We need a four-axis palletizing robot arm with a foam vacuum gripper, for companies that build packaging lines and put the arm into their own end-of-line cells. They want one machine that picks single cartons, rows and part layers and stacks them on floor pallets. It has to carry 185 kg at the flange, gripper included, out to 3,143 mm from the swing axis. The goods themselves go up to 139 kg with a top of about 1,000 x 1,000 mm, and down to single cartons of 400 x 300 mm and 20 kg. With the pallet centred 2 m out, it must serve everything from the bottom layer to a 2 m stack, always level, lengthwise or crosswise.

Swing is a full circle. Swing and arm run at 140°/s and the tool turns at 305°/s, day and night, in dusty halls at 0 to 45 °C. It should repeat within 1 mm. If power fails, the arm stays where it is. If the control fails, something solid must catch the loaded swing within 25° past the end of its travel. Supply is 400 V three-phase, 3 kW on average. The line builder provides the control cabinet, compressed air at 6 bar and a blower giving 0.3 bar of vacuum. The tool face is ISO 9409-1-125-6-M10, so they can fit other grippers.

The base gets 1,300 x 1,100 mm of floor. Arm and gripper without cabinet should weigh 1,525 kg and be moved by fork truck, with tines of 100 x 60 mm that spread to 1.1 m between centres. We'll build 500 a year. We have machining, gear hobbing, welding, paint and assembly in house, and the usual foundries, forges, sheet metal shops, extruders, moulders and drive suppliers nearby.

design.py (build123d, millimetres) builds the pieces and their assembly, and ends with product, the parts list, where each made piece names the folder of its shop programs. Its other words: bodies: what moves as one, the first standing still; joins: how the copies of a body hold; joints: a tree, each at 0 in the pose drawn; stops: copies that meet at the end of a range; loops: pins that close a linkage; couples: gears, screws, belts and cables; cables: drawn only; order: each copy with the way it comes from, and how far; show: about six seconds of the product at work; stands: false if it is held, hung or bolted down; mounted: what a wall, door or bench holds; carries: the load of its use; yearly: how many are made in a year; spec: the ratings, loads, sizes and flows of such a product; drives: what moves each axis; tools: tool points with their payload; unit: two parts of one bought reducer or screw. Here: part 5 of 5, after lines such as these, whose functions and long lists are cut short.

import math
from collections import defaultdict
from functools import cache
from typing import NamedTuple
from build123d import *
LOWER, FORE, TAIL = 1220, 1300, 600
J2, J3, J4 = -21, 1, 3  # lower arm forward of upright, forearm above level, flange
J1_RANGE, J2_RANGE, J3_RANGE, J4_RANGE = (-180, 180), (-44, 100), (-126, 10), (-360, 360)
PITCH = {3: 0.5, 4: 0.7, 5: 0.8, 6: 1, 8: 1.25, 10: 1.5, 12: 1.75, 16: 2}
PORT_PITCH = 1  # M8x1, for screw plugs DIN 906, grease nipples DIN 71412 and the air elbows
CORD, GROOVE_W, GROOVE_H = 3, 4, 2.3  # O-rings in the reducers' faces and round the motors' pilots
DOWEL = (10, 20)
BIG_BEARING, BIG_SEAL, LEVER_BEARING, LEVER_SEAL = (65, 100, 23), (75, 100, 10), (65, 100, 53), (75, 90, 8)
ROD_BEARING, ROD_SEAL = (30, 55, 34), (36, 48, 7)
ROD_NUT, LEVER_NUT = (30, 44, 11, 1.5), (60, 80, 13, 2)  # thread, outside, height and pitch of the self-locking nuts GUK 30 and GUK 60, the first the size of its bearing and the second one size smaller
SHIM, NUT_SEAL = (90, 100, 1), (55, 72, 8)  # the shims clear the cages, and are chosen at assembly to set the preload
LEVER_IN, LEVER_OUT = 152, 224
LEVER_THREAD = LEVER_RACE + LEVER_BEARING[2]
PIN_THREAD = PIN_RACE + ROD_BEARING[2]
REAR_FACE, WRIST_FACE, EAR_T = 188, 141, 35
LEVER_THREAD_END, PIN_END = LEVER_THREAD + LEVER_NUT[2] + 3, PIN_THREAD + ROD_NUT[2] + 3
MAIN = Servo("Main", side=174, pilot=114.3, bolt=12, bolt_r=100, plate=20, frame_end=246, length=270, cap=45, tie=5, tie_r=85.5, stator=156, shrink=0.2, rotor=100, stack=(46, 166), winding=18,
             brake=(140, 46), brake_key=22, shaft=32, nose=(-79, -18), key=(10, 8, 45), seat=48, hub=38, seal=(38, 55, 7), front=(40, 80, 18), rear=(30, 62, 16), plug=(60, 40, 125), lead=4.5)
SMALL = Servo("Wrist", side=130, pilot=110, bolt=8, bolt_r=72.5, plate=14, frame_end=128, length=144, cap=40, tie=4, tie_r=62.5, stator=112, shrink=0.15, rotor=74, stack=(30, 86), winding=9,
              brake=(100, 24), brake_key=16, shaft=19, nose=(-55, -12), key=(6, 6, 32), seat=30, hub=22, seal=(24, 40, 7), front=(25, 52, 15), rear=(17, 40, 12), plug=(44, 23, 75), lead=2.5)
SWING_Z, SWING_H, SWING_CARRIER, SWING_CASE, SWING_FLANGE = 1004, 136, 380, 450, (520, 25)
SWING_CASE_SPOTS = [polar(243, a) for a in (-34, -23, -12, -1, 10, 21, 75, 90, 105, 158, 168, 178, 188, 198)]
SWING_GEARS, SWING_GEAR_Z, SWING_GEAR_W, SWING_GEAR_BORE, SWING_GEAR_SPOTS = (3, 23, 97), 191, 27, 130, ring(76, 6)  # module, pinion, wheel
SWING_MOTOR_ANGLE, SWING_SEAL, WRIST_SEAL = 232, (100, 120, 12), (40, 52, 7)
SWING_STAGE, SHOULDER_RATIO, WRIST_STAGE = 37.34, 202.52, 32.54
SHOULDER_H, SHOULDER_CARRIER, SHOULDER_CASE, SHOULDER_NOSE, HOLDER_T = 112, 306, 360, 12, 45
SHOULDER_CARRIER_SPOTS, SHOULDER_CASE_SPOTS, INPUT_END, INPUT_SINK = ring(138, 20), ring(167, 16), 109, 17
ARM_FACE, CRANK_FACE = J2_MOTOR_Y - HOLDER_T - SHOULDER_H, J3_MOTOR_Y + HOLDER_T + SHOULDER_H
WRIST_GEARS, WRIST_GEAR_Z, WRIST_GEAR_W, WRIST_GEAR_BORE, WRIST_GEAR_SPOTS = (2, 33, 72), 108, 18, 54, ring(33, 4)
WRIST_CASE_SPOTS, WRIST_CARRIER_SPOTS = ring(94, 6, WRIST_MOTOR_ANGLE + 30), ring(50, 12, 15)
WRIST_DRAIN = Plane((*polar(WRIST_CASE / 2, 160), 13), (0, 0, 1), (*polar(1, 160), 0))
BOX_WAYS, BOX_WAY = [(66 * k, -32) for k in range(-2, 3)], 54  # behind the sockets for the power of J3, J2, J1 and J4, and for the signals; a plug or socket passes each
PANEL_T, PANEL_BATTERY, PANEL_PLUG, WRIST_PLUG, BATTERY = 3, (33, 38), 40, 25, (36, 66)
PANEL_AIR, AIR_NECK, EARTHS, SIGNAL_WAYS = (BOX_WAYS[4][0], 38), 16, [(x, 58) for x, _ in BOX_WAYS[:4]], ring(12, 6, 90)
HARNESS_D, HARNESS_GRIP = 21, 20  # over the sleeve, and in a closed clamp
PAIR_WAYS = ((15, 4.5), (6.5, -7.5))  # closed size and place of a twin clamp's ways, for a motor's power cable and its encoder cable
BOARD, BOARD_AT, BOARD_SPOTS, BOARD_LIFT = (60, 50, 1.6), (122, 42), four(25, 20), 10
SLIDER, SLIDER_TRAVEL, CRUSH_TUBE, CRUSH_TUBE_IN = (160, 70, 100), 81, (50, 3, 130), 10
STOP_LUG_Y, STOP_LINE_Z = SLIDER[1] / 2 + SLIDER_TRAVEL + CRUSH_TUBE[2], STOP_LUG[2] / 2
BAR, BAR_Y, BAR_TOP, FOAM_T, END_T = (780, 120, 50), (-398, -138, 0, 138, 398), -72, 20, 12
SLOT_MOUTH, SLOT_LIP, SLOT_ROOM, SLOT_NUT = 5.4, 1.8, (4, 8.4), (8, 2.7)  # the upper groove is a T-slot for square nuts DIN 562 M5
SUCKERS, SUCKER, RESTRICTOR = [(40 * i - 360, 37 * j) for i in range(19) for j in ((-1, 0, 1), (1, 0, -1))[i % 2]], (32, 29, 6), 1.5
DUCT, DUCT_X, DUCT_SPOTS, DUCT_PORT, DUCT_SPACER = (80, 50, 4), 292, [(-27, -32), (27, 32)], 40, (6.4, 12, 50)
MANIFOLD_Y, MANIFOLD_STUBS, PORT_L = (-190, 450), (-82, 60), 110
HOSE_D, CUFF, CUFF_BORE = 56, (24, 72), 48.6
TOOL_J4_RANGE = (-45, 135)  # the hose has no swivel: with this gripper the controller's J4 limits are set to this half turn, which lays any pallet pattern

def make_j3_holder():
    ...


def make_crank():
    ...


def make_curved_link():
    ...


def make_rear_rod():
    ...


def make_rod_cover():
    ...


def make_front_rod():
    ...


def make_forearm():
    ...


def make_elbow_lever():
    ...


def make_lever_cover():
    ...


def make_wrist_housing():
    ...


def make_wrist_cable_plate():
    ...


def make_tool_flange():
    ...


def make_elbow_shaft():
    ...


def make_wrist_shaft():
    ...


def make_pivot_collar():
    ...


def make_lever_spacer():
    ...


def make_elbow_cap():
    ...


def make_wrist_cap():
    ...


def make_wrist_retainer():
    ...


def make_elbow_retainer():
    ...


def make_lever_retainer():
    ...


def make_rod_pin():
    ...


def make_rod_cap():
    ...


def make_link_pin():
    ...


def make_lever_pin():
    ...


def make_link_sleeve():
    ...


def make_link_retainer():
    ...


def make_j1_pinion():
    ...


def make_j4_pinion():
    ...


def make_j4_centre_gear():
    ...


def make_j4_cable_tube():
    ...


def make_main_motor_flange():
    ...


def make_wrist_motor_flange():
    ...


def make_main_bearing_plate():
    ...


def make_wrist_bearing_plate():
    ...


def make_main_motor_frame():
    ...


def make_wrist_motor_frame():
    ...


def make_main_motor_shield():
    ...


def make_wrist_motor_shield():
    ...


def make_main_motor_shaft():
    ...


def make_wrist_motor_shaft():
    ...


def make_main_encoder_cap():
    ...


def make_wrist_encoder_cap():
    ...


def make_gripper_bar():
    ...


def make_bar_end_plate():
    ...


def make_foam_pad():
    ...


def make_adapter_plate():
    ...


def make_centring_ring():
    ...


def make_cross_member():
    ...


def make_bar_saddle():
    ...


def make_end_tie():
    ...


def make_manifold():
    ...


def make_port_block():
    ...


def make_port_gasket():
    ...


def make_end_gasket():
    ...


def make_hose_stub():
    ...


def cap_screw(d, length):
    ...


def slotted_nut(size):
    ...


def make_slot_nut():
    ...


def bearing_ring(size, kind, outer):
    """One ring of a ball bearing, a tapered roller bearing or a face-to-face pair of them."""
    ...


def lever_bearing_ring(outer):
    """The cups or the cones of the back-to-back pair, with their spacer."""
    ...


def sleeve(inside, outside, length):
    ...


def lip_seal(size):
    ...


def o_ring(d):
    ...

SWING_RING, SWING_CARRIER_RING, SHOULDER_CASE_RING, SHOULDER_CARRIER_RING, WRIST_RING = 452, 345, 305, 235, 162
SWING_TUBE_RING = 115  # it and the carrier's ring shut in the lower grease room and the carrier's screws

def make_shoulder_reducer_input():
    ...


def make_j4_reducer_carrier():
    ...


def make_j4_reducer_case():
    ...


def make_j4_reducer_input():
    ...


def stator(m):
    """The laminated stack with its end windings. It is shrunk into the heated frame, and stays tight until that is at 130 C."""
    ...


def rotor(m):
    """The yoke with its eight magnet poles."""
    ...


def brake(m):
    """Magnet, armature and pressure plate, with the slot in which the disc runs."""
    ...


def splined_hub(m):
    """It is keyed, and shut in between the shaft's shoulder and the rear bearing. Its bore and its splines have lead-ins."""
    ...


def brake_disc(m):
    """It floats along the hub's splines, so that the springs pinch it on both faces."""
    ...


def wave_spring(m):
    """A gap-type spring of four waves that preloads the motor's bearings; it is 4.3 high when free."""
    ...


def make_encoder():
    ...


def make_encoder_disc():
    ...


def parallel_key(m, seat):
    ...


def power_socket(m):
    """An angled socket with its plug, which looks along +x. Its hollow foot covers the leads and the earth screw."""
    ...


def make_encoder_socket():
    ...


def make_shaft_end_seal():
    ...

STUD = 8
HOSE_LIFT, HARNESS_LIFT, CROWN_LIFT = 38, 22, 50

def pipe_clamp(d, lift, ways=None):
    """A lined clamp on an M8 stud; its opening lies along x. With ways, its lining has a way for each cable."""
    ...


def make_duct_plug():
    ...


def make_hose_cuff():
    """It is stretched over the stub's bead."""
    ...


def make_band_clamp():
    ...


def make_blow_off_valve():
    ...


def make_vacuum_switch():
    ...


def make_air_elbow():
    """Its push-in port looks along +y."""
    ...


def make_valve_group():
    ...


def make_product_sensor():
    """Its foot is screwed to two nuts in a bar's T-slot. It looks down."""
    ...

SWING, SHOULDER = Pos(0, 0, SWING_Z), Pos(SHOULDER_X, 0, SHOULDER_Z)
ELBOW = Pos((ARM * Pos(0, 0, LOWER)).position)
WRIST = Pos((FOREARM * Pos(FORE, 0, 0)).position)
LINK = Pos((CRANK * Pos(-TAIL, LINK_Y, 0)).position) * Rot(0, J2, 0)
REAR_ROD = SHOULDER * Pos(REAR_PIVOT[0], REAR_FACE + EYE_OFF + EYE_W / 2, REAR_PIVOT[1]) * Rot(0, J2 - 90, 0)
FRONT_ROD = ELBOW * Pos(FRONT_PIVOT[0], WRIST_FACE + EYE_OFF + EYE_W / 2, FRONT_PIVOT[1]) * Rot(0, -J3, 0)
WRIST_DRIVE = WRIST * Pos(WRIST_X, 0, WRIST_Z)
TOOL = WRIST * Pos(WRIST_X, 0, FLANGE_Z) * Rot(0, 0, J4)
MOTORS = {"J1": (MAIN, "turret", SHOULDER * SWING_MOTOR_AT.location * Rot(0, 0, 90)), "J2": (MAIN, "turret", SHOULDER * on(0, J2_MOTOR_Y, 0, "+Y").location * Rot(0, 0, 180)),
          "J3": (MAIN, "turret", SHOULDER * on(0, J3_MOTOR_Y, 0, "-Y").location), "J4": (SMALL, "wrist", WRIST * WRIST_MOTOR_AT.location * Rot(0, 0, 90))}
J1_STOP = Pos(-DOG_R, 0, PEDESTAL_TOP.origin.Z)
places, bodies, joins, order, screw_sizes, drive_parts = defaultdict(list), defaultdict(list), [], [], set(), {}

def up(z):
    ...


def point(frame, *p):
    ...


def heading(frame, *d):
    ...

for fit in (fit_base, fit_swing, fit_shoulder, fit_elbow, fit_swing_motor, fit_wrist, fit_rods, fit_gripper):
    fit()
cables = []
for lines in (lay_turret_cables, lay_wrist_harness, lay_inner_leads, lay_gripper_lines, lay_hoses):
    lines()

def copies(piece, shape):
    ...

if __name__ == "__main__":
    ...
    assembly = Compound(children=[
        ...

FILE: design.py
        *copies("Main motor frame", make_main_motor_frame()),  # Main motor frame
        *copies("Main stator", stator(MAIN)),  # Main stator
        *copies("Main bearing plate", make_main_bearing_plate()),  # Main bearing plate
        *copies("Main motor flange", make_main_motor_flange()),  # Main motor flange
        *copies("Main motor shaft", make_main_motor_shaft()),  # Main motor shaft
        *copies("Main rotor", rotor(MAIN)),  # Main rotor
        *copies("Main brake key", parallel_key(MAIN, 1)),  # Main brake key
        *copies("Main front bearing outer ring", bearing_ring(MAIN.front, "ball", True)),  # Main front bearing outer ring
        *copies("Main front bearing inner ring", bearing_ring(MAIN.front, "ball", False)),  # Main front bearing inner ring
        *copies("Main motor shield", make_main_motor_shield()),  # Main motor shield
        *copies("Main wave spring", wave_spring(MAIN)),  # Main wave spring
        *copies("Main rear bearing outer ring", bearing_ring(MAIN.rear, "ball", True)),  # Main rear bearing outer ring
        *copies("Main rear bearing inner ring", bearing_ring(MAIN.rear, "ball", False)),  # Main rear bearing inner ring
        *copies("Main brake", brake(MAIN)),  # Main brake
        *copies("Main brake disc", brake_disc(MAIN)),  # Main brake disc
        *copies("Main brake hub", splined_hub(MAIN)),  # Main brake hub
        *copies("Main shaft seal", lip_seal(MAIN.seal)),  # Main shaft seal
        *copies("Encoder", make_encoder()),  # Encoder
        *copies("Encoder disc", make_encoder_disc()),  # Encoder disc
        *copies("Main encoder cap", make_main_encoder_cap()),  # Main encoder cap
        *copies("Encoder socket", make_encoder_socket()),  # Encoder socket
        *copies("Socket nut", sleeve(12, 15, 3)),  # Socket nut
        *copies("Power socket", power_socket(MAIN)),  # Power socket
        *copies("Wrist power socket", power_socket(SMALL)),  # Wrist power socket
        *copies("Main shaft key", parallel_key(MAIN, 0)),  # Main shaft key
        *copies("Shoulder reducer input", make_shoulder_reducer_input()),  # Shoulder reducer input
        *copies("Main motor O-ring", o_ring(MAIN.pilot)),  # Main motor O-ring
        *copies("Crank", make_crank()),  # Crank
        *copies("J3 holder", make_j3_holder()),  # J3 holder
        *copies("Forearm", make_forearm()),  # Forearm
        *copies("Elbow shaft", make_elbow_shaft()),  # Elbow shaft
        *copies("Pivot collar", make_pivot_collar()),  # Pivot collar
        *copies("Pivot seal", lip_seal(BIG_SEAL)),  # Pivot seal
        *copies("Pivot bearing outer ring", bearing_ring(BIG_BEARING, "taper", True)),  # Pivot bearing outer ring
        *copies("Pivot bearing inner ring", bearing_ring(BIG_BEARING, "taper", False)),  # Pivot bearing inner ring
        *copies("Pivot shim", sleeve(*SHIM)),  # Pivot shim
        *copies("Shaft end seal", make_shaft_end_seal()),  # Shaft end seal
        *copies("Elbow cap", make_elbow_cap()),  # Elbow cap
        *copies("Lever spacer", make_lever_spacer()),  # Lever spacer
        *copies("Elbow retainer", make_elbow_retainer()),  # Elbow retainer
        *copies("Lever seal", lip_seal(LEVER_SEAL)),  # Lever seal
        *copies("Curved link", make_curved_link()),  # Curved link
        *copies("Eye seal", lip_seal(ROD_SEAL)),  # Eye seal
        *copies("Eye bearing outer ring", bearing_ring(ROD_BEARING, "pair", True)),  # Eye bearing outer ring
        *copies("Eye bearing inner ring", bearing_ring(ROD_BEARING, "pair", False)),  # Eye bearing inner ring
        *copies("Link retainer", make_link_retainer()),  # Link retainer
        *copies("Link pin", make_link_pin()),  # Link pin
        *copies("Link sleeve", make_link_sleeve()),  # Link sleeve
        *copies("Elbow lever", make_elbow_lever()),  # Elbow lever
        *copies("Lever bearing outer ring", lever_bearing_ring(True)),  # Lever bearing outer ring
        *copies("Lever bearing inner ring", lever_bearing_ring(False)),  # Lever bearing inner ring
        *copies("Lever nut", slotted_nut(LEVER_NUT)),  # Lever nut
        *copies("Lever retainer", make_lever_retainer()),  # Lever retainer
        *copies("Nut seal", lip_seal(NUT_SEAL)),  # Nut seal
        *copies("Lever cover", make_lever_cover()),  # Lever cover
        *copies("Crown clamp", pipe_clamp(24, CROWN_LIFT, PAIR_WAYS)),  # Crown clamp
        *copies("Harness crown clamp", pipe_clamp(HARNESS_GRIP, CROWN_LIFT)),  # Harness crown clamp
        *copies("J1 pinion", make_j1_pinion()),  # J1 pinion
        *copies("J1 pinion washer", sleeve(8.4, 44, 3)),  # J1 pinion washer
        *copies("Wrist housing", make_wrist_housing()),  # Wrist housing
        *copies("Wrist cable plate", make_wrist_cable_plate()),  # Wrist cable plate
        *copies("J4 O-ring", o_ring(WRIST_RING)),  # J4 O-ring
        *copies("J4 reducer case", make_j4_reducer_case()),  # J4 reducer case
        *copies("J4 reducer carrier", make_j4_reducer_carrier()),  # J4 reducer carrier
        *copies("J4 reducer input", make_j4_reducer_input()),  # J4 reducer input
        *copies("J4 cable tube", make_j4_cable_tube()),  # J4 cable tube
        *copies("J4 centre gear", make_j4_centre_gear()),  # J4 centre gear
        *copies("J4 tube seal", lip_seal(WRIST_SEAL)),  # J4 tube seal
        *copies("Wrist motor frame", make_wrist_motor_frame()),  # Wrist motor frame
        *copies("Wrist stator", stator(SMALL)),  # Wrist stator
        *copies("Wrist bearing plate", make_wrist_bearing_plate()),  # Wrist bearing plate
        *copies("Wrist motor flange", make_wrist_motor_flange()),  # Wrist motor flange
        *copies("Wrist motor shaft", make_wrist_motor_shaft()),  # Wrist motor shaft
        *copies("Wrist rotor", rotor(SMALL)),  # Wrist rotor
        *copies("Wrist brake key", parallel_key(SMALL, 1)),  # Wrist brake key
        *copies("Wrist front bearing outer ring", bearing_ring(SMALL.front, "ball", True)),  # Wrist front bearing outer ring
        *copies("Wrist front bearing inner ring", bearing_ring(SMALL.front, "ball", False)),  # Wrist front bearing inner ring
        *copies("Wrist motor shield", make_wrist_motor_shield()),  # Wrist motor shield
        *copies("Wrist wave spring", wave_spring(SMALL)),  # Wrist wave spring
        *copies("Wrist rear bearing outer ring", bearing_ring(SMALL.rear, "ball", True)),  # Wrist rear bearing outer ring
        *copies("Wrist rear bearing inner ring", bearing_ring(SMALL.rear, "ball", False)),  # Wrist rear bearing inner ring
        *copies("Wrist brake", brake(SMALL)),  # Wrist brake
        *copies("Wrist brake disc", brake_disc(SMALL)),  # Wrist brake disc
        *copies("Wrist brake hub", splined_hub(SMALL)),  # Wrist brake hub
        *copies("Wrist shaft seal", lip_seal(SMALL.seal)),  # Wrist shaft seal
        *copies("Wrist encoder cap", make_wrist_encoder_cap()),  # Wrist encoder cap
        *copies("Wrist shaft key", parallel_key(SMALL, 0)),  # Wrist shaft key
        *copies("J4 pinion", make_j4_pinion()),  # J4 pinion
        *copies("J4 pinion washer", sleeve(6.4, 30, 3)),  # J4 pinion washer
        *copies("Wrist motor O-ring", o_ring(SMALL.pilot)),  # Wrist motor O-ring
        *copies("Tool flange", make_tool_flange()),  # Tool flange
        *copies("Tool dowel", sleeve(0, *DOWEL)),  # Tool dowel
        *copies("Wrist shaft", make_wrist_shaft()),  # Wrist shaft
        *copies("Wrist cap", make_wrist_cap()),  # Wrist cap
        *copies("Wrist retainer", make_wrist_retainer()),  # Wrist retainer
        *copies("Rod pin", make_rod_pin()),  # Rod pin
        *copies("Rear rod", make_rear_rod()),  # Rear rod
        *copies("Rod cover", make_rod_cover()),  # Rod cover
        *copies("Rod nut", slotted_nut(ROD_NUT)),  # Rod nut
        *copies("Rod cap", make_rod_cap()),  # Rod cap
        *copies("Front rod", make_front_rod()),  # Front rod
        *copies("Lever pin", make_lever_pin()),  # Lever pin
        *copies("Hose clamp", pipe_clamp(HOSE_D, HOSE_LIFT)),  # Hose clamp
        *copies("Harness clamp", pipe_clamp(HARNESS_GRIP, HARNESS_LIFT)),  # Harness clamp
        *copies("Adapter plate", make_adapter_plate()),  # Adapter plate
        *copies("Centring ring", make_centring_ring()),  # Centring ring
        *copies("Gripper bar", make_gripper_bar()),  # Gripper bar
        *copies("End gasket", make_end_gasket()),  # End gasket
        *copies("Bar end plate", make_bar_end_plate()),  # Bar end plate
        *copies("Air elbow", make_air_elbow()),  # Air elbow
        *copies("Foam pad", make_foam_pad()),  # Foam pad
        *copies("Blow-off valve", make_blow_off_valve()),  # Blow-off valve
        *copies("Valve group", make_valve_group()),  # Valve group
        *copies("Bar saddle", make_bar_saddle()),  # Bar saddle
        *copies("End tie", make_end_tie()),  # End tie
        *copies("Product sensor", make_product_sensor()),  # Product sensor
        *copies("Slot nut", make_slot_nut()),  # Slot nut
        *copies("Cross member", make_cross_member()),  # Cross member
        *copies("Vacuum switch", make_vacuum_switch()),  # Vacuum switch
        *copies("Port gasket", make_port_gasket()),  # Port gasket
        *copies("Manifold", make_manifold()),  # Manifold
        *copies("Hose stub", make_hose_stub()),  # Hose stub
        *copies("Duct spacer", sleeve(*DUCT_SPACER)),  # Duct spacer
        *copies("Duct plug", make_duct_plug()),  # Duct plug
        *copies("Hose cuff", make_hose_cuff()),  # Hose cuff
        *copies("Band clamp", make_band_clamp()),  # Band clamp
        *copies("Port block", make_port_block()),  # Port block
        *copies("Screw M3x8", cap_screw(3, 8)),  # Screw M3x8
        *copies("Screw M4x8", cap_screw(4, 8)),  # Screw M4x8
        *copies("Screw M4x10", cap_screw(4, 10)),  # Screw M4x10
        *copies("Screw M4x12", cap_screw(4, 12)),  # Screw M4x12
        *copies("Screw M4x20", cap_screw(4, 20)),  # Screw M4x20
        *copies("Screw M4x25", cap_screw(4, 25)),  # Screw M4x25
        *copies("Screw M5x10", cap_screw(5, 10)),  # Screw M5x10
        *copies("Screw M5x12", cap_screw(5, 12)),  # Screw M5x12
        *copies("Screw M5x16", cap_screw(5, 16)),  # Screw M5x16
        *copies("Screw M5x20", cap_screw(5, 20)),  # Screw M5x20
        *copies("Screw M5x25", cap_screw(5, 25)),  # Screw M5x25
        *copies("Screw M5x30", cap_screw(5, 30)),  # Screw M5x30
        *copies("Screw M6x10", cap_screw(6, 10)),  # Screw M6x10
        *copies("Screw M6x16", cap_screw(6, 16)),  # Screw M6x16
        *copies("Screw M6x20", cap_screw(6, 20)),  # Screw M6x20
        *copies("Screw M6x25", cap_screw(6, 25)),  # Screw M6x25
        *copies("Screw M6x45", cap_screw(6, 45)),  # Screw M6x45
        *copies("Screw M6x65", cap_screw(6, 65)),  # Screw M6x65
        *copies("Screw M8x16", cap_screw(8, 16)),  # Screw M8x16
        *copies("Screw M8x20", cap_screw(8, 20)),  # Screw M8x20
        *copies("Screw M8x25", cap_screw(8, 25)),  # Screw M8x25
        *copies("Screw M8x30", cap_screw(8, 30)),  # Screw M8x30
        *copies("Screw M8x35", cap_screw(8, 35)),  # Screw M8x35
        *copies("Screw M8x40", cap_screw(8, 40)),  # Screw M8x40
        *copies("Screw M8x70", cap_screw(8, 70)),  # Screw M8x70
        *copies("Screw M10x30", cap_screw(10, 30)),  # Screw M10x30
        *copies("Screw M10x35", cap_screw(10, 35)),  # Screw M10x35
        *copies("Screw M10x80", cap_screw(10, 80)),  # Screw M10x80
        *copies("Screw M12x30", cap_screw(12, 30)),  # Screw M12x30

        *copies("Screw M12x35", cap_screw(12, 35)),  # Screw M12x35
        *copies("Screw M12x50", cap_screw(12, 50)),  # Screw M12x50
        *copies("Screw M12x65", cap_screw(12, 65)),  # Screw M12x65
        *copies("Screw M12x90", cap_screw(12, 90)),  # Screw M12x90
        *copies("Screw M12x100", cap_screw(12, 100)),  # Screw M12x100
        *copies("Screw M16x45", cap_screw(16, 45)),  # Screw M16x45
        *copies("Screw M16x70", cap_screw(16, 70)),  # Screw M16x70
        *copies("Screw M16x140", cap_screw(16, 140)),  # Screw M16x140
    ])


# ================================================================ The product
YELLOW, GREY, BLACK, RED = "#e6c619 paint", "#45484b paint", "black paint", "#b8262b plastic"
# The foundry delivers the A356 castings treated to T6, and the 42CrMo4 stock comes quenched and tempered
IRON, CAST_AL, BAR_AL, PROFILE_AL, SHAFT_STEEL = "ductile iron", "aluminium A356", "aluminium 6061-T6", "aluminium 6063-T6", "alloy steel 42CrMo4"


def made(material, finish, *names, **more):
    return {name: {"folder": name.lower().replace(" ", "_"), "material": material, "finish": finish, **more} for name in names}


def bought(name, finish, grams, **more):
    return {"bought": name, "finish": finish, "grams": grams, **more}


def thread(male, d, z0, z1, spots=((0, 0),), pitch=None):
    return [{"male": male, "d": d, "pitch": pitch or PITCH[d], "from": [x, y, z0], "to": [x, y, z1]} for x, y in spots]


def bought_bearing(piece, name, grams):
    return {f"{piece} {which} ring": bought(name, "steel", grams / 2) for which in ("outer", "inner")}


def bought_seal(size, grams):
    return bought("radial shaft seal DIN 3760 {}x{}x{} NBR".format(*size), "black rubber", grams, material="rubber NBR")


def bought_o_ring(d):
    return bought(f"O-ring {d}x{CORD} NBR 70", "black rubber", round(d / 35), material="rubber NBR")


def bought_grommet(hole, holds, grams):
    return bought(f"split cable grommet with strain relief for a {hole} hole and {holds}", "black rubber", grams, material="rubber EPDM")


def hinge(name, parent, child, frame, axis, limits=None, drawn=0, **more):
    return {"name": name, "type": "hinge", "on": parent, "moves": child, "at": point(frame, 0, 0, 0), "axis": axis, **({"range": [v - drawn for v in limits]} if limits else {}), **more}


def pose(j1, j2, j3, j4, seconds):
    assert TOOL_J4_RANGE[0] <= j4 <= TOOL_J4_RANGE[1]
    return {"move": {"J1": j1, "J2": j2 - J2, "J3": j3 - J3, "J4": j4 - J4}, "seconds": seconds}


M8_STUD, PORT_STUD, M40_NECK = thread(True, 8, 0, -STUD), thread(True, 8, 0, -STUD, pitch=PORT_PITCH), thread(True, PANEL_PLUG, 0, -14, pitch=1.5)
J1_UNIT = "hollow cycloidal reducer RV-500C class, ratio 37.34, 4900 N m, with main bearings for 34 kN m and oil seal"
SHOULDER_UNIT = "cycloidal reducer RV-700N class, ratio 202.52 with its case turning, 7000 N m, with input gear, main bearings for 15 kN m and oil seal"
J4_UNIT = "hollow cycloidal reducer RV-50C class, ratio 32.54, 490 N m, with main bearings for 1760 N m and oil seal"
MAIN_KIT, WRIST_KIT = "frameless AC servo motor 156 x 120, 400 V, 40 N m, 115 N m peak, 5000 rpm, 1.3 N m/A", "frameless AC servo motor 112 x 56, 400 V, 10 N m, 30 N m peak, 4000 rpm, 1.5 N m/A"
MAIN_BRAKE, WRIST_BRAKE, ENCODER_UNIT = "spring-applied brake 24 V 35 W, 60 N m", "spring-applied brake 24 V 15 W, 8 N m", "absolute multi-turn encoder 20 bit, 5 V, battery-backed"
Y, Z = [0, 1, 0], [0, 0, 1]

product = {
    "name": "Four-axis palletizing industrial robot arm with foam vacuum gripper",
    "yearly": 500,
    "pieces": {
        **made("cast iron", GREY, "Pedestal"),
        **made("mild steel S235", BLACK, "Fork pocket"),
        **made("mild steel S235", "zinc steel", "J1 crush tube"),
        **made(CAST_AL, GREY, "Connector box"),
        **made("steel DC01", GREY, "Connector panel"),
        **made("FR4", "green", "Backup board"),
        **made("steel DC01", YELLOW, "Cable guard", "Rod cover", "Wrist cable plate"),
        **made(IRON, YELLOW, "Turret", "J2 holder", "J3 holder", "Lower arm", "Crank", "Curved link", "Rear rod", "Front rod"),
        **made(CAST_AL, YELLOW, "Forearm", "Elbow lever", "Lever cover", "Wrist housing"),
        **made("cast iron", BLACK, "Main motor flange", "Wrist motor flange"),
        **made("steel DC01", "zinc steel", "Main bearing plate", "Wrist bearing plate"),
        **made(CAST_AL, BLACK, "Main motor shield", "Wrist motor shield"),
        **made(PROFILE_AL, BLACK, "Main motor frame", "Wrist motor frame"),
        **made("PBT-GF30", RED, "Main encoder cap", "Wrist encoder cap"),
        **made(SHAFT_STEEL, "steel", "Main motor shaft", "Wrist motor shaft", "Wrist shaft", "Pivot collar", "Lever spacer"),
        **made(SHAFT_STEEL, "steel", "Elbow shaft", threads=thread(True, LEVER_NUT[0], LEVER_THREAD, LEVER_THREAD_END, pitch=LEVER_NUT[3])),
        **made(SHAFT_STEEL, "blackened steel", "Rod pin", threads=thread(True, ROD_NUT[0], PIN_THREAD, PIN_END, pitch=ROD_NUT[3])),
        **made(SHAFT_STEEL, "blackened steel", "Lever pin", threads=thread(True, ROD_NUT[0], EAR_T + PIN_THREAD, EAR_T + PIN_END, pitch=ROD_NUT[3])),
        **made(SHAFT_STEEL, "blackened steel", "Link pin", "J1 stop rod"),
        **made(SHAFT_STEEL, "zinc steel", "Link sleeve"),
        **made("steel C45", "blackened steel", "Tool flange", "J1 cable tube", "J4 cable tube", "Centring ring", "J1 stop lug", "J1 stop slider"),
        **made("steel C45", YELLOW, "J3 stop block"),
        **made(SHAFT_STEEL, "steel", "J1 pinion", "J4 pinion", "J1 centre gear", "J4 centre gear"),
        **made(BAR_AL, BLACK, "Elbow cap", "Wrist cap", "Rod cap"),
        **made(BAR_AL, YELLOW, "Elbow retainer", "Wrist retainer", "Lever retainer", "Link retainer"),
        **made(BAR_AL, "aluminium", "Adapter plate", "Bar saddle", "End tie", "Hose stub"),
        **made(PROFILE_AL, "aluminium", "Gripper bar", "Cross member", "Manifold", "Port block"),
        **made(BAR_AL, "#2f3a8c paint", "Bar end plate"),
        **made("foam", "black foam", "Foam pad", "Box gasket"),
        **made("rubber NBR", "black rubber", "Port gasket", "End gasket"),
        "J1 reducer carrier": bought(J1_UNIT, "blackened steel", 82000),
        "J1 reducer case": bought(J1_UNIT, BLACK, 52000, threads=thread(False, 16, SWING_H, SWING_H - SWING_FLANGE[1], SWING_CASE_SPOTS)),
        "J1 reducer input": bought(J1_UNIT, "steel", 11000, threads=thread(False, 8, SWING_GEAR_Z, SWING_GEAR_Z - 16, SWING_GEAR_SPOTS)),
        "Shoulder reducer carrier": bought(SHOULDER_UNIT, "blackened steel", 54000, threads=thread(False, 12, 0, 26, SHOULDER_CARRIER_SPOTS)),
        "Shoulder reducer case": bought(SHOULDER_UNIT, BLACK, 23000),
        "Shoulder reducer input": bought(SHOULDER_UNIT, "steel", 1600),
        "J4 reducer carrier": bought(J4_UNIT, "blackened steel", 7500, threads=thread(False, 8, 0, 18, WRIST_CARRIER_SPOTS)),
        "J4 reducer case": bought(J4_UNIT, BLACK, 7000, threads=[{"male": False, "d": 8, "pitch": PORT_PITCH, "from": point(WRIST_DRAIN.location, 0, 0, 0), "to": point(WRIST_DRAIN.location, 0, 0, -12)}]),
        "J4 reducer input": bought(J4_UNIT, "steel", 1500, threads=thread(False, 5, WRIST_GEAR_Z, WRIST_GEAR_Z - 15, WRIST_GEAR_SPOTS)),
        "Main stator": bought(MAIN_KIT, "copper", 12000), "Main rotor": bought(MAIN_KIT, "steel", 5400),
        "Wrist stator": bought(WRIST_KIT, "copper", 2700), "Wrist rotor": bought(WRIST_KIT, "steel", 1500),
        "Main brake": bought(MAIN_BRAKE, "zinc steel", 3900), "Main brake disc": bought(MAIN_BRAKE, "steel", 200), "Main brake hub": bought(MAIN_BRAKE, "steel", 250),
        "Wrist brake": bought(WRIST_BRAKE, "zinc steel", 1000), "Wrist brake disc": bought(WRIST_BRAKE, "steel", 80), "Wrist brake hub": bought(WRIST_BRAKE, "steel", 100),
        "Encoder": bought(ENCODER_UNIT, "black plastic", 150), "Encoder disc": bought(ENCODER_UNIT, "steel", 30),
        **bought_bearing("Main front bearing", "ball bearing 6208-2RS 40x80x18", 370), **bought_bearing("Main rear bearing", "ball bearing 6206-2RS 30x62x16", 200),
        **bought_bearing("Wrist front bearing", "ball bearing 6205-2RS 25x52x15", 130), **bought_bearing("Wrist rear bearing", "ball bearing 6203-2RS 17x40x12", 66),
        **bought_bearing("Pivot bearing", "tapered roller bearing 32013 X 65x100x23", 630),
        **bought_bearing("Lever bearing", "back-to-back paired tapered roller bearing 32013 X/DB 65x100x53, with matched spacers", 1450),
        **bought_bearing("Eye bearing", "paired tapered roller bearing 32006 X/DF 30x55x34", 350),
        "Main shaft seal": bought_seal(MAIN.seal, 15), "Wrist shaft seal": bought_seal(SMALL.seal, 9), "Pivot seal": bought_seal(BIG_SEAL, 45), "Lever seal": bought_seal(LEVER_SEAL, 25),
        "Eye seal": bought_seal(ROD_SEAL, 8), "J1 tube seal": bought_seal(SWING_SEAL, 55), "J4 tube seal": bought_seal(WRIST_SEAL, 10),
        "Shaft end seal": bought("rubber-covered sealing cap 42x7 NBR", "black rubber", 12, material="rubber NBR"),
        "Nut seal": bought_seal(NUT_SEAL, 22), "Pivot shim": bought("bearing housing shim ring 90x100x1", "steel", 12),
        "Main motor O-ring": bought_o_ring(114), "Wrist motor O-ring": bought_o_ring(SMALL.pilot),
        "J1 O-ring": bought_o_ring(SWING_RING), "J1 carrier O-ring": bought_o_ring(SWING_CARRIER_RING), "J1 tube O-ring": bought_o_ring(SWING_TUBE_RING), "J4 O-ring": bought_o_ring(WRIST_RING),
        "Shoulder case O-ring": bought_o_ring(SHOULDER_CASE_RING), "Shoulder carrier O-ring": bought_o_ring(SHOULDER_CARRIER_RING),
        "Main wave spring": bought("bearing preload wave spring for a 62 bore, 170 N", "steel", 4, material="spring steel", flexible=True),
        "Wrist wave spring": bought("bearing preload wave spring for a 40 bore, 110 N", "steel", 2, material="spring steel", flexible=True),
        "Main brake key": bought("parallel key DIN 6885 A 10x8x22", "steel", 12), "Wrist brake key": bought("parallel key DIN 6885 A 6x6x16", "steel", 4),
        "Main shaft key": bought("parallel key DIN 6885 A 10x8x45", "steel", 27), "Wrist shaft key": bought("parallel key DIN 6885 A 6x6x32", "steel", 9),
        "J1 pinion washer": bought("shaft end washer 8.4x44x3", "zinc steel", 34), "J4 pinion washer": bought("shaft end washer 6.4x30x3", "zinc steel", 16),
        "Rod nut": bought("self-locking slotted bearing nut GUK M30x1.5", "steel", 55, threads=thread(False, ROD_NUT[0], 0, ROD_NUT[2], pitch=ROD_NUT[3])),
        "Lever nut": bought("self-locking slotted bearing nut GUK M60x2", "steel", 170, threads=thread(False, LEVER_NUT[0], 0, LEVER_NUT[2], pitch=LEVER_NUT[3])),
        "Tool dowel": {"bought": "ISO2338 10x20"}, "Reducer dowel": {"bought": "ISO2338 10x20"}, "Stop dowel": {"bought": "ISO2338 25x60"},
        "Power socket": bought("keyed angled M40 power and brake connector with plug and terminal foot, 6 poles, 630 V 75 A lasting, 100 A peak", BLACK, 620, material="zinc"),
        "Wrist power socket": bought("keyed angled M23 power and brake connector with plug and terminal foot, 6 poles, 630 V 30 A", BLACK, 190, material="zinc"),
        "Encoder socket": bought("keyed encoder connector with plug, 10 poles, M12 neck", "black plastic", 20, threads=thread(True, 12, 0, -7, pitch=1)),
        "Socket nut": bought("locknut M12x1", "brass", 2, threads=thread(False, 12, 0, 3, pitch=1)),
        "Cable grommet": bought_grommet(BOX_WAY, "a cable of 16", 65), "Wrist cable grommet": bought_grommet(BOX_WAY, "a cable of 10", 70),
        "Signal grommet": bought_grommet(BOX_WAY, "six lines of 7 to 8", 65),
        "Base power socket": bought("keyed circular power and brake socket, M40 neck, 6 poles, 630 V 75 A lasting, 100 A peak", "zinc steel", 220, threads=M40_NECK),
        "Base wrist socket": bought("keyed circular M23 power and brake socket, M25 neck, 6 poles, 630 V 30 A", "zinc steel", 80, threads=thread(True, WRIST_PLUG, 0, -14, pitch=1.5)),
        "Wrist socket nut": bought("locknut M25x1.5", "zinc steel", 12, threads=thread(False, WRIST_PLUG, 0, 5, pitch=1.5)),
        "Base signal socket": bought("keyed circular signal socket, M40 neck, 48 poles", "zinc steel", 180, threads=M40_NECK),
        "Battery holder": bought("capped panel battery holder with four 1.5 V AA cells, for the encoders", "black plastic", 150, threads=M40_NECK),
        "Panel nut": bought("locknut M40x1.5", "zinc steel", 30, threads=thread(False, PANEL_PLUG, 0, 6, pitch=1.5)),
        "Board standoff": bought("hexagon spacer M3x10, male and female", "brass", 2, threads=thread(True, 3, 0, -5) + thread(False, 3, BOARD_LIFT, 2)),
        "Buffer": bought("polyurethane stop buffer 48x20 on an M8 stud, with thread lock", "black plastic", 70, threads=M8_STUD),
        "Grease nipple": bought("grease nipple DIN 71412 A M8x1", "zinc steel", 8, threads=PORT_STUD),
        "Drain plug": bought("screw plug DIN 906 M8x1, with sealant", "blackened steel", 3, threads=PORT_STUD),
        "Hose clamp": bought("lined pipe clamp 56 on an M8 stud, with thread lock", "zinc steel", 80, threads=M8_STUD),
        "Harness clamp": bought("two-screw rubber-lined cable clamp, 20 closed, on an M8 stud, with thread lock", "zinc steel", 35, threads=M8_STUD),
        "Harness crown clamp": bought("two-screw rubber-lined cable clamp, 20 closed, on an M8 stand-off, with thread lock", "zinc steel", 75, threads=M8_STUD),
        "Crown clamp": bought("two-screw twin cable clamp with a split rubber insert, 15 and 6.5 closed, on an M8 stand-off, with thread lock", "zinc steel", 85, threads=M8_STUD),
        "Earth terminal": bought("toothed crimp ring terminal M6 for the protective earth", "brass", 3),
        "Motor earth terminal": bought("toothed crimp ring terminal M4 for the protective earth", "brass", 2),
        "Air bulkhead": bought("push-in bulkhead union for tube 8, M16 neck", "chrome", 25, threads=thread(True, AIR_NECK, 0, -15, pitch=1)),
        "Bulkhead nut": bought("locknut M16x1", "chrome", 5, threads=thread(False, AIR_NECK, 0, 4, pitch=1)),
        "Duct plug": bought("ribbed sealing end plug for tube 80x50x4", "light grey plastic", 24, material="TPE"),
        "Duct spacer": bought("aluminium spacer tube 12x6.4x50", "aluminium", 11, material=BAR_AL),
        "Hose cuff": bought("soft end cuff of the suction hose, for a 50 stub", "#b89a78 plastic", 16, material="TPU"),
        "Band clamp": bought("worm-drive hose clip DIN 3017 40-60", "zinc steel", 22),
        "Blow-off valve": bought("non-return blow-off valve that opens at 1 bar, with push-in ports, M8 neck", "chrome", 90, threads=M8_STUD),
        "Air elbow": bought("push-in swivel elbow for tube 6, M8x1 neck", "chrome", 15, threads=PORT_STUD),
        "Vacuum switch": bought("vacuum switch 24 V 0.5 W, M8 neck", "black plastic", 30, threads=M8_STUD),
        "Valve group": bought("solenoid valve group 24 V 5 W with regulator, silencer and sensor inputs", "aluminium", 750),
        "Product sensor": bought("photoelectric product sensor 24 V 0.5 W on its mounting foot", "#2c3a22 plastic", 60),
        "Slot nut": bought("square nut DIN 562 M5", "zinc steel", 1, threads=thread(False, 5, 0, -SLOT_NUT[1])),
        **{f"Screw M{d}x{length}": {"bought": f"ISO4762 M{d}x{length} class 12.9 with thread lock", "finish": "blackened steel"} for d, length in sorted(screw_sizes)},
    },
    "bodies": dict(bodies),
    "joins": joins,
    "joints": [
        hinge("J1", "base", "turret", SWING, Z, J1_RANGE),
        # J2 and J3 limit each other: the controller keeps the angle between the arms within 21 to 165 degrees, and the gripper off turret and pedestal.
        # Each range is given at one place of the other axis
        hinge("J2", "turret", "lower arm", SHOULDER * Pos(0, ARM_FACE + SHOULDER_H / 2, 0), Y, J2_RANGE, J2, after={"J3": -25 - J3}),
        hinge("J3", "turret", "crank", SHOULDER * Pos(0, CRANK_FACE - SHOULDER_H / 2, 0), [0, -1, 0], J3_RANGE, J3, after={"J2": 61 - J2}),
        hinge("elbow", "lower arm", "forearm", ELBOW, Y),
        hinge("link pivot", "crank", "link", LINK, Y),
        hinge("lever pivot", "forearm", "lever", ELBOW * Pos(0, (LEVER_IN + LEVER_OUT) / 2, 0), Y),
        hinge("rear rod pivot", "turret", "rear rod", REAR_ROD, Y),
        hinge("front rod pivot", "lever", "front rod", FRONT_ROD, Y),
        hinge("wrist pivot", "forearm", "wrist", WRIST, Y),
        # The robot's own range; with this gripper the controller keeps it within TOOL_J4_RANGE
        hinge("J4", "wrist", "flange", WRIST_DRIVE, Z, J4_RANGE, J4),
        # It lies where it was left, until the turret's dog pushes it on in the last degrees of J1
        {"name": "J1 stop slider", "type": "slide", "on": "base", "moves": "J1 stop slider", "at": point(J1_STOP, 0, 0, STOP_LINE_Z), "axis": Y, "range": [-SLIDER_TRAVEL, SLIDER_TRAVEL]},
        hinge("J1 gear", "turret", "J1 gear", SWING * up(SWING_GEAR_Z), Z),
        hinge("J4 gear", "wrist", "J4 gear", WRIST_DRIVE * up(WRIST_GEAR_Z), Z),
        *[hinge(f"{axis} rotor", body, f"{axis} rotor", at, heading(at, 0, 0, 1)) for axis, (_, body, at) in MOTORS.items()],
    ],
    "stops": [{"joint": "J1 stop slider", "at": end, "between": ["J1 stop slider-1", f"J1 crush tube-{k}"]} for end, k in ((SLIDER_TRAVEL, 1), (-SLIDER_TRAVEL, 2))],
    "loops": [{"between": ["link", "forearm"], "at": point(LINK, 0, 0, LOWER), "axis": Y},
              {"between": ["rear rod", "lever"], "at": point(REAR_ROD, LOWER, 0, 0), "axis": Y},
              {"between": ["front rod", "wrist"], "at": point(FRONT_ROD, FORE, 0, 0), "axis": Y}],
    "couples": [
        {"follows": "J1 gear", "drive": "J1", "ratio": SWING_STAGE, "between": ["J1 reducer input-1", "J1 reducer carrier-1"], "unit": True},
        {"follows": "J1 rotor", "drive": "J1 gear", "ratio": -SWING_GEARS[2] / SWING_GEARS[1], "between": ["J1 pinion-1", "J1 centre gear-1"]},
        {"follows": "J2 rotor", "drive": "J2", "ratio": -SHOULDER_RATIO, "between": ["Shoulder reducer input-2", "Shoulder reducer case-2"], "unit": True},
        {"follows": "J3 rotor", "drive": "J3", "ratio": -SHOULDER_RATIO, "between": ["Shoulder reducer input-1", "Shoulder reducer case-1"], "unit": True},
        {"follows": "J4 gear", "drive": "J4", "ratio": -WRIST_STAGE, "between": ["J4 reducer input-1", "J4 reducer carrier-1"], "unit": True},
        {"follows": "J4 rotor", "drive": "J4 gear", "ratio": -WRIST_GEARS[2] / WRIST_GEARS[1], "between": ["J4 pinion-1", "J4 centre gear-1"]},
    ],
    # Motor torque x ratio x 0.85, or the reducer's rating where that is less.
    "drives": [{"joint": axis, "by": drive_parts[axis], "rated": rated, "peak": peak, "speed": speed, "brake": True}
               for axis, rated, peak, speed in (("J1", 4900, 12250, 140), ("J2", 6880, 17500, 140), ("J3", 6880, 17500, 140), ("J4", 490, 1225, 305))],
    "tools": [{"on": "Tool flange-1", "at": point(TOOL, 0, 0, 0), "payload_kg": 185}],  # the gripper is part of the payload
    # The controller is a cabinet of its own, with the breaker and the fuses; its stop circuit cuts the drives and the brake rail. It feeds, through a base socket for each motor and one for the signals:
    #   three-phase up to 400 V from its amplifier to J1, J2 and J3 (1.3 N m/A, 371 V of back EMF at the 4,725 rpm of 140 degrees a second):
    #     31 A lasting and 88 A peak to each, by M40 plugs and a shielded cable of 4 x 6 + 2 x 1.5 mm2, which bears 36 A lasting;
    #   the same to J4 (1.5 N m/A, 327 V at 3,609 rpm): 7 A lasting and 20 A peak, by M23 plugs and a shielded cable of 4 x 1.5 + 2 x 0.5 mm2;
    #   protective earth: a core in each power cable, with a lead to a screw of its own in the motor's frame, and one from each base socket to a screw in the pedestal;
    #   24 V 6 A from its brake outputs: a pair in each power cable;
    #   5 V 1 A and the serial lines of the encoders, and 6 V from the battery holder over the backup board: the four encoder cables;
    #   24 V 1 A and the field bus for the gripper: the tool cable to the valve group, which feeds and reads the vacuum switches and product sensors.
    # Air at 6 bar goes from the base bulkhead along the harness to the valve group, which sends it through the blow-off valves into the bars to let the load go.
    # Vacuum comes from a remote blower with its own shut-off valve, through the hose along both rods.
    # The controller, the blower and their lines to the robot are left out
    "cables": cables,
    "order": order,
    "show": [pose(-55, 20, -25, 55, 1.3), pose(-55, 42, -58, 55, 0.9), pose(-55, 15, -22, 55, 0.8), pose(35, 25, -20, -35, 1.3), pose(35, 62, -52, -35, 1.0), pose(0, J2, J3, J4, 1.5)],
    "carries": [{"on": [f"Gripper bar-{k + 1}" for k in range(len(BAR_Y))], "newtons": 1360}],  # the payload less the gripper
    "stands": False,
    "mounted": ["Pedestal-1"],
    # The watts are the mean draw over a cycle, and the 0.3 bar of the flows is vacuum, below the room's pressure
    "spec": {"grams": 1525000, "volts": 400, "watts": 3000, "mates": [["Tool flange-1", "PCD 125"]],
             "flows": [{"of": "air", "bar": 0.3, "in": point(TOOL, 0, y, BAR_TOP - BAR[2] - FOAM_T / 2), "out": point(TOOL, DUCT_X, stub, BAR_TOP + DUCT[1] + 40), "bore": RESTRICTOR}
                       for y, stub in ((0, MANIFOLD_STUBS[0]), (BAR_Y[0], BAR_Y[0]))]},
}
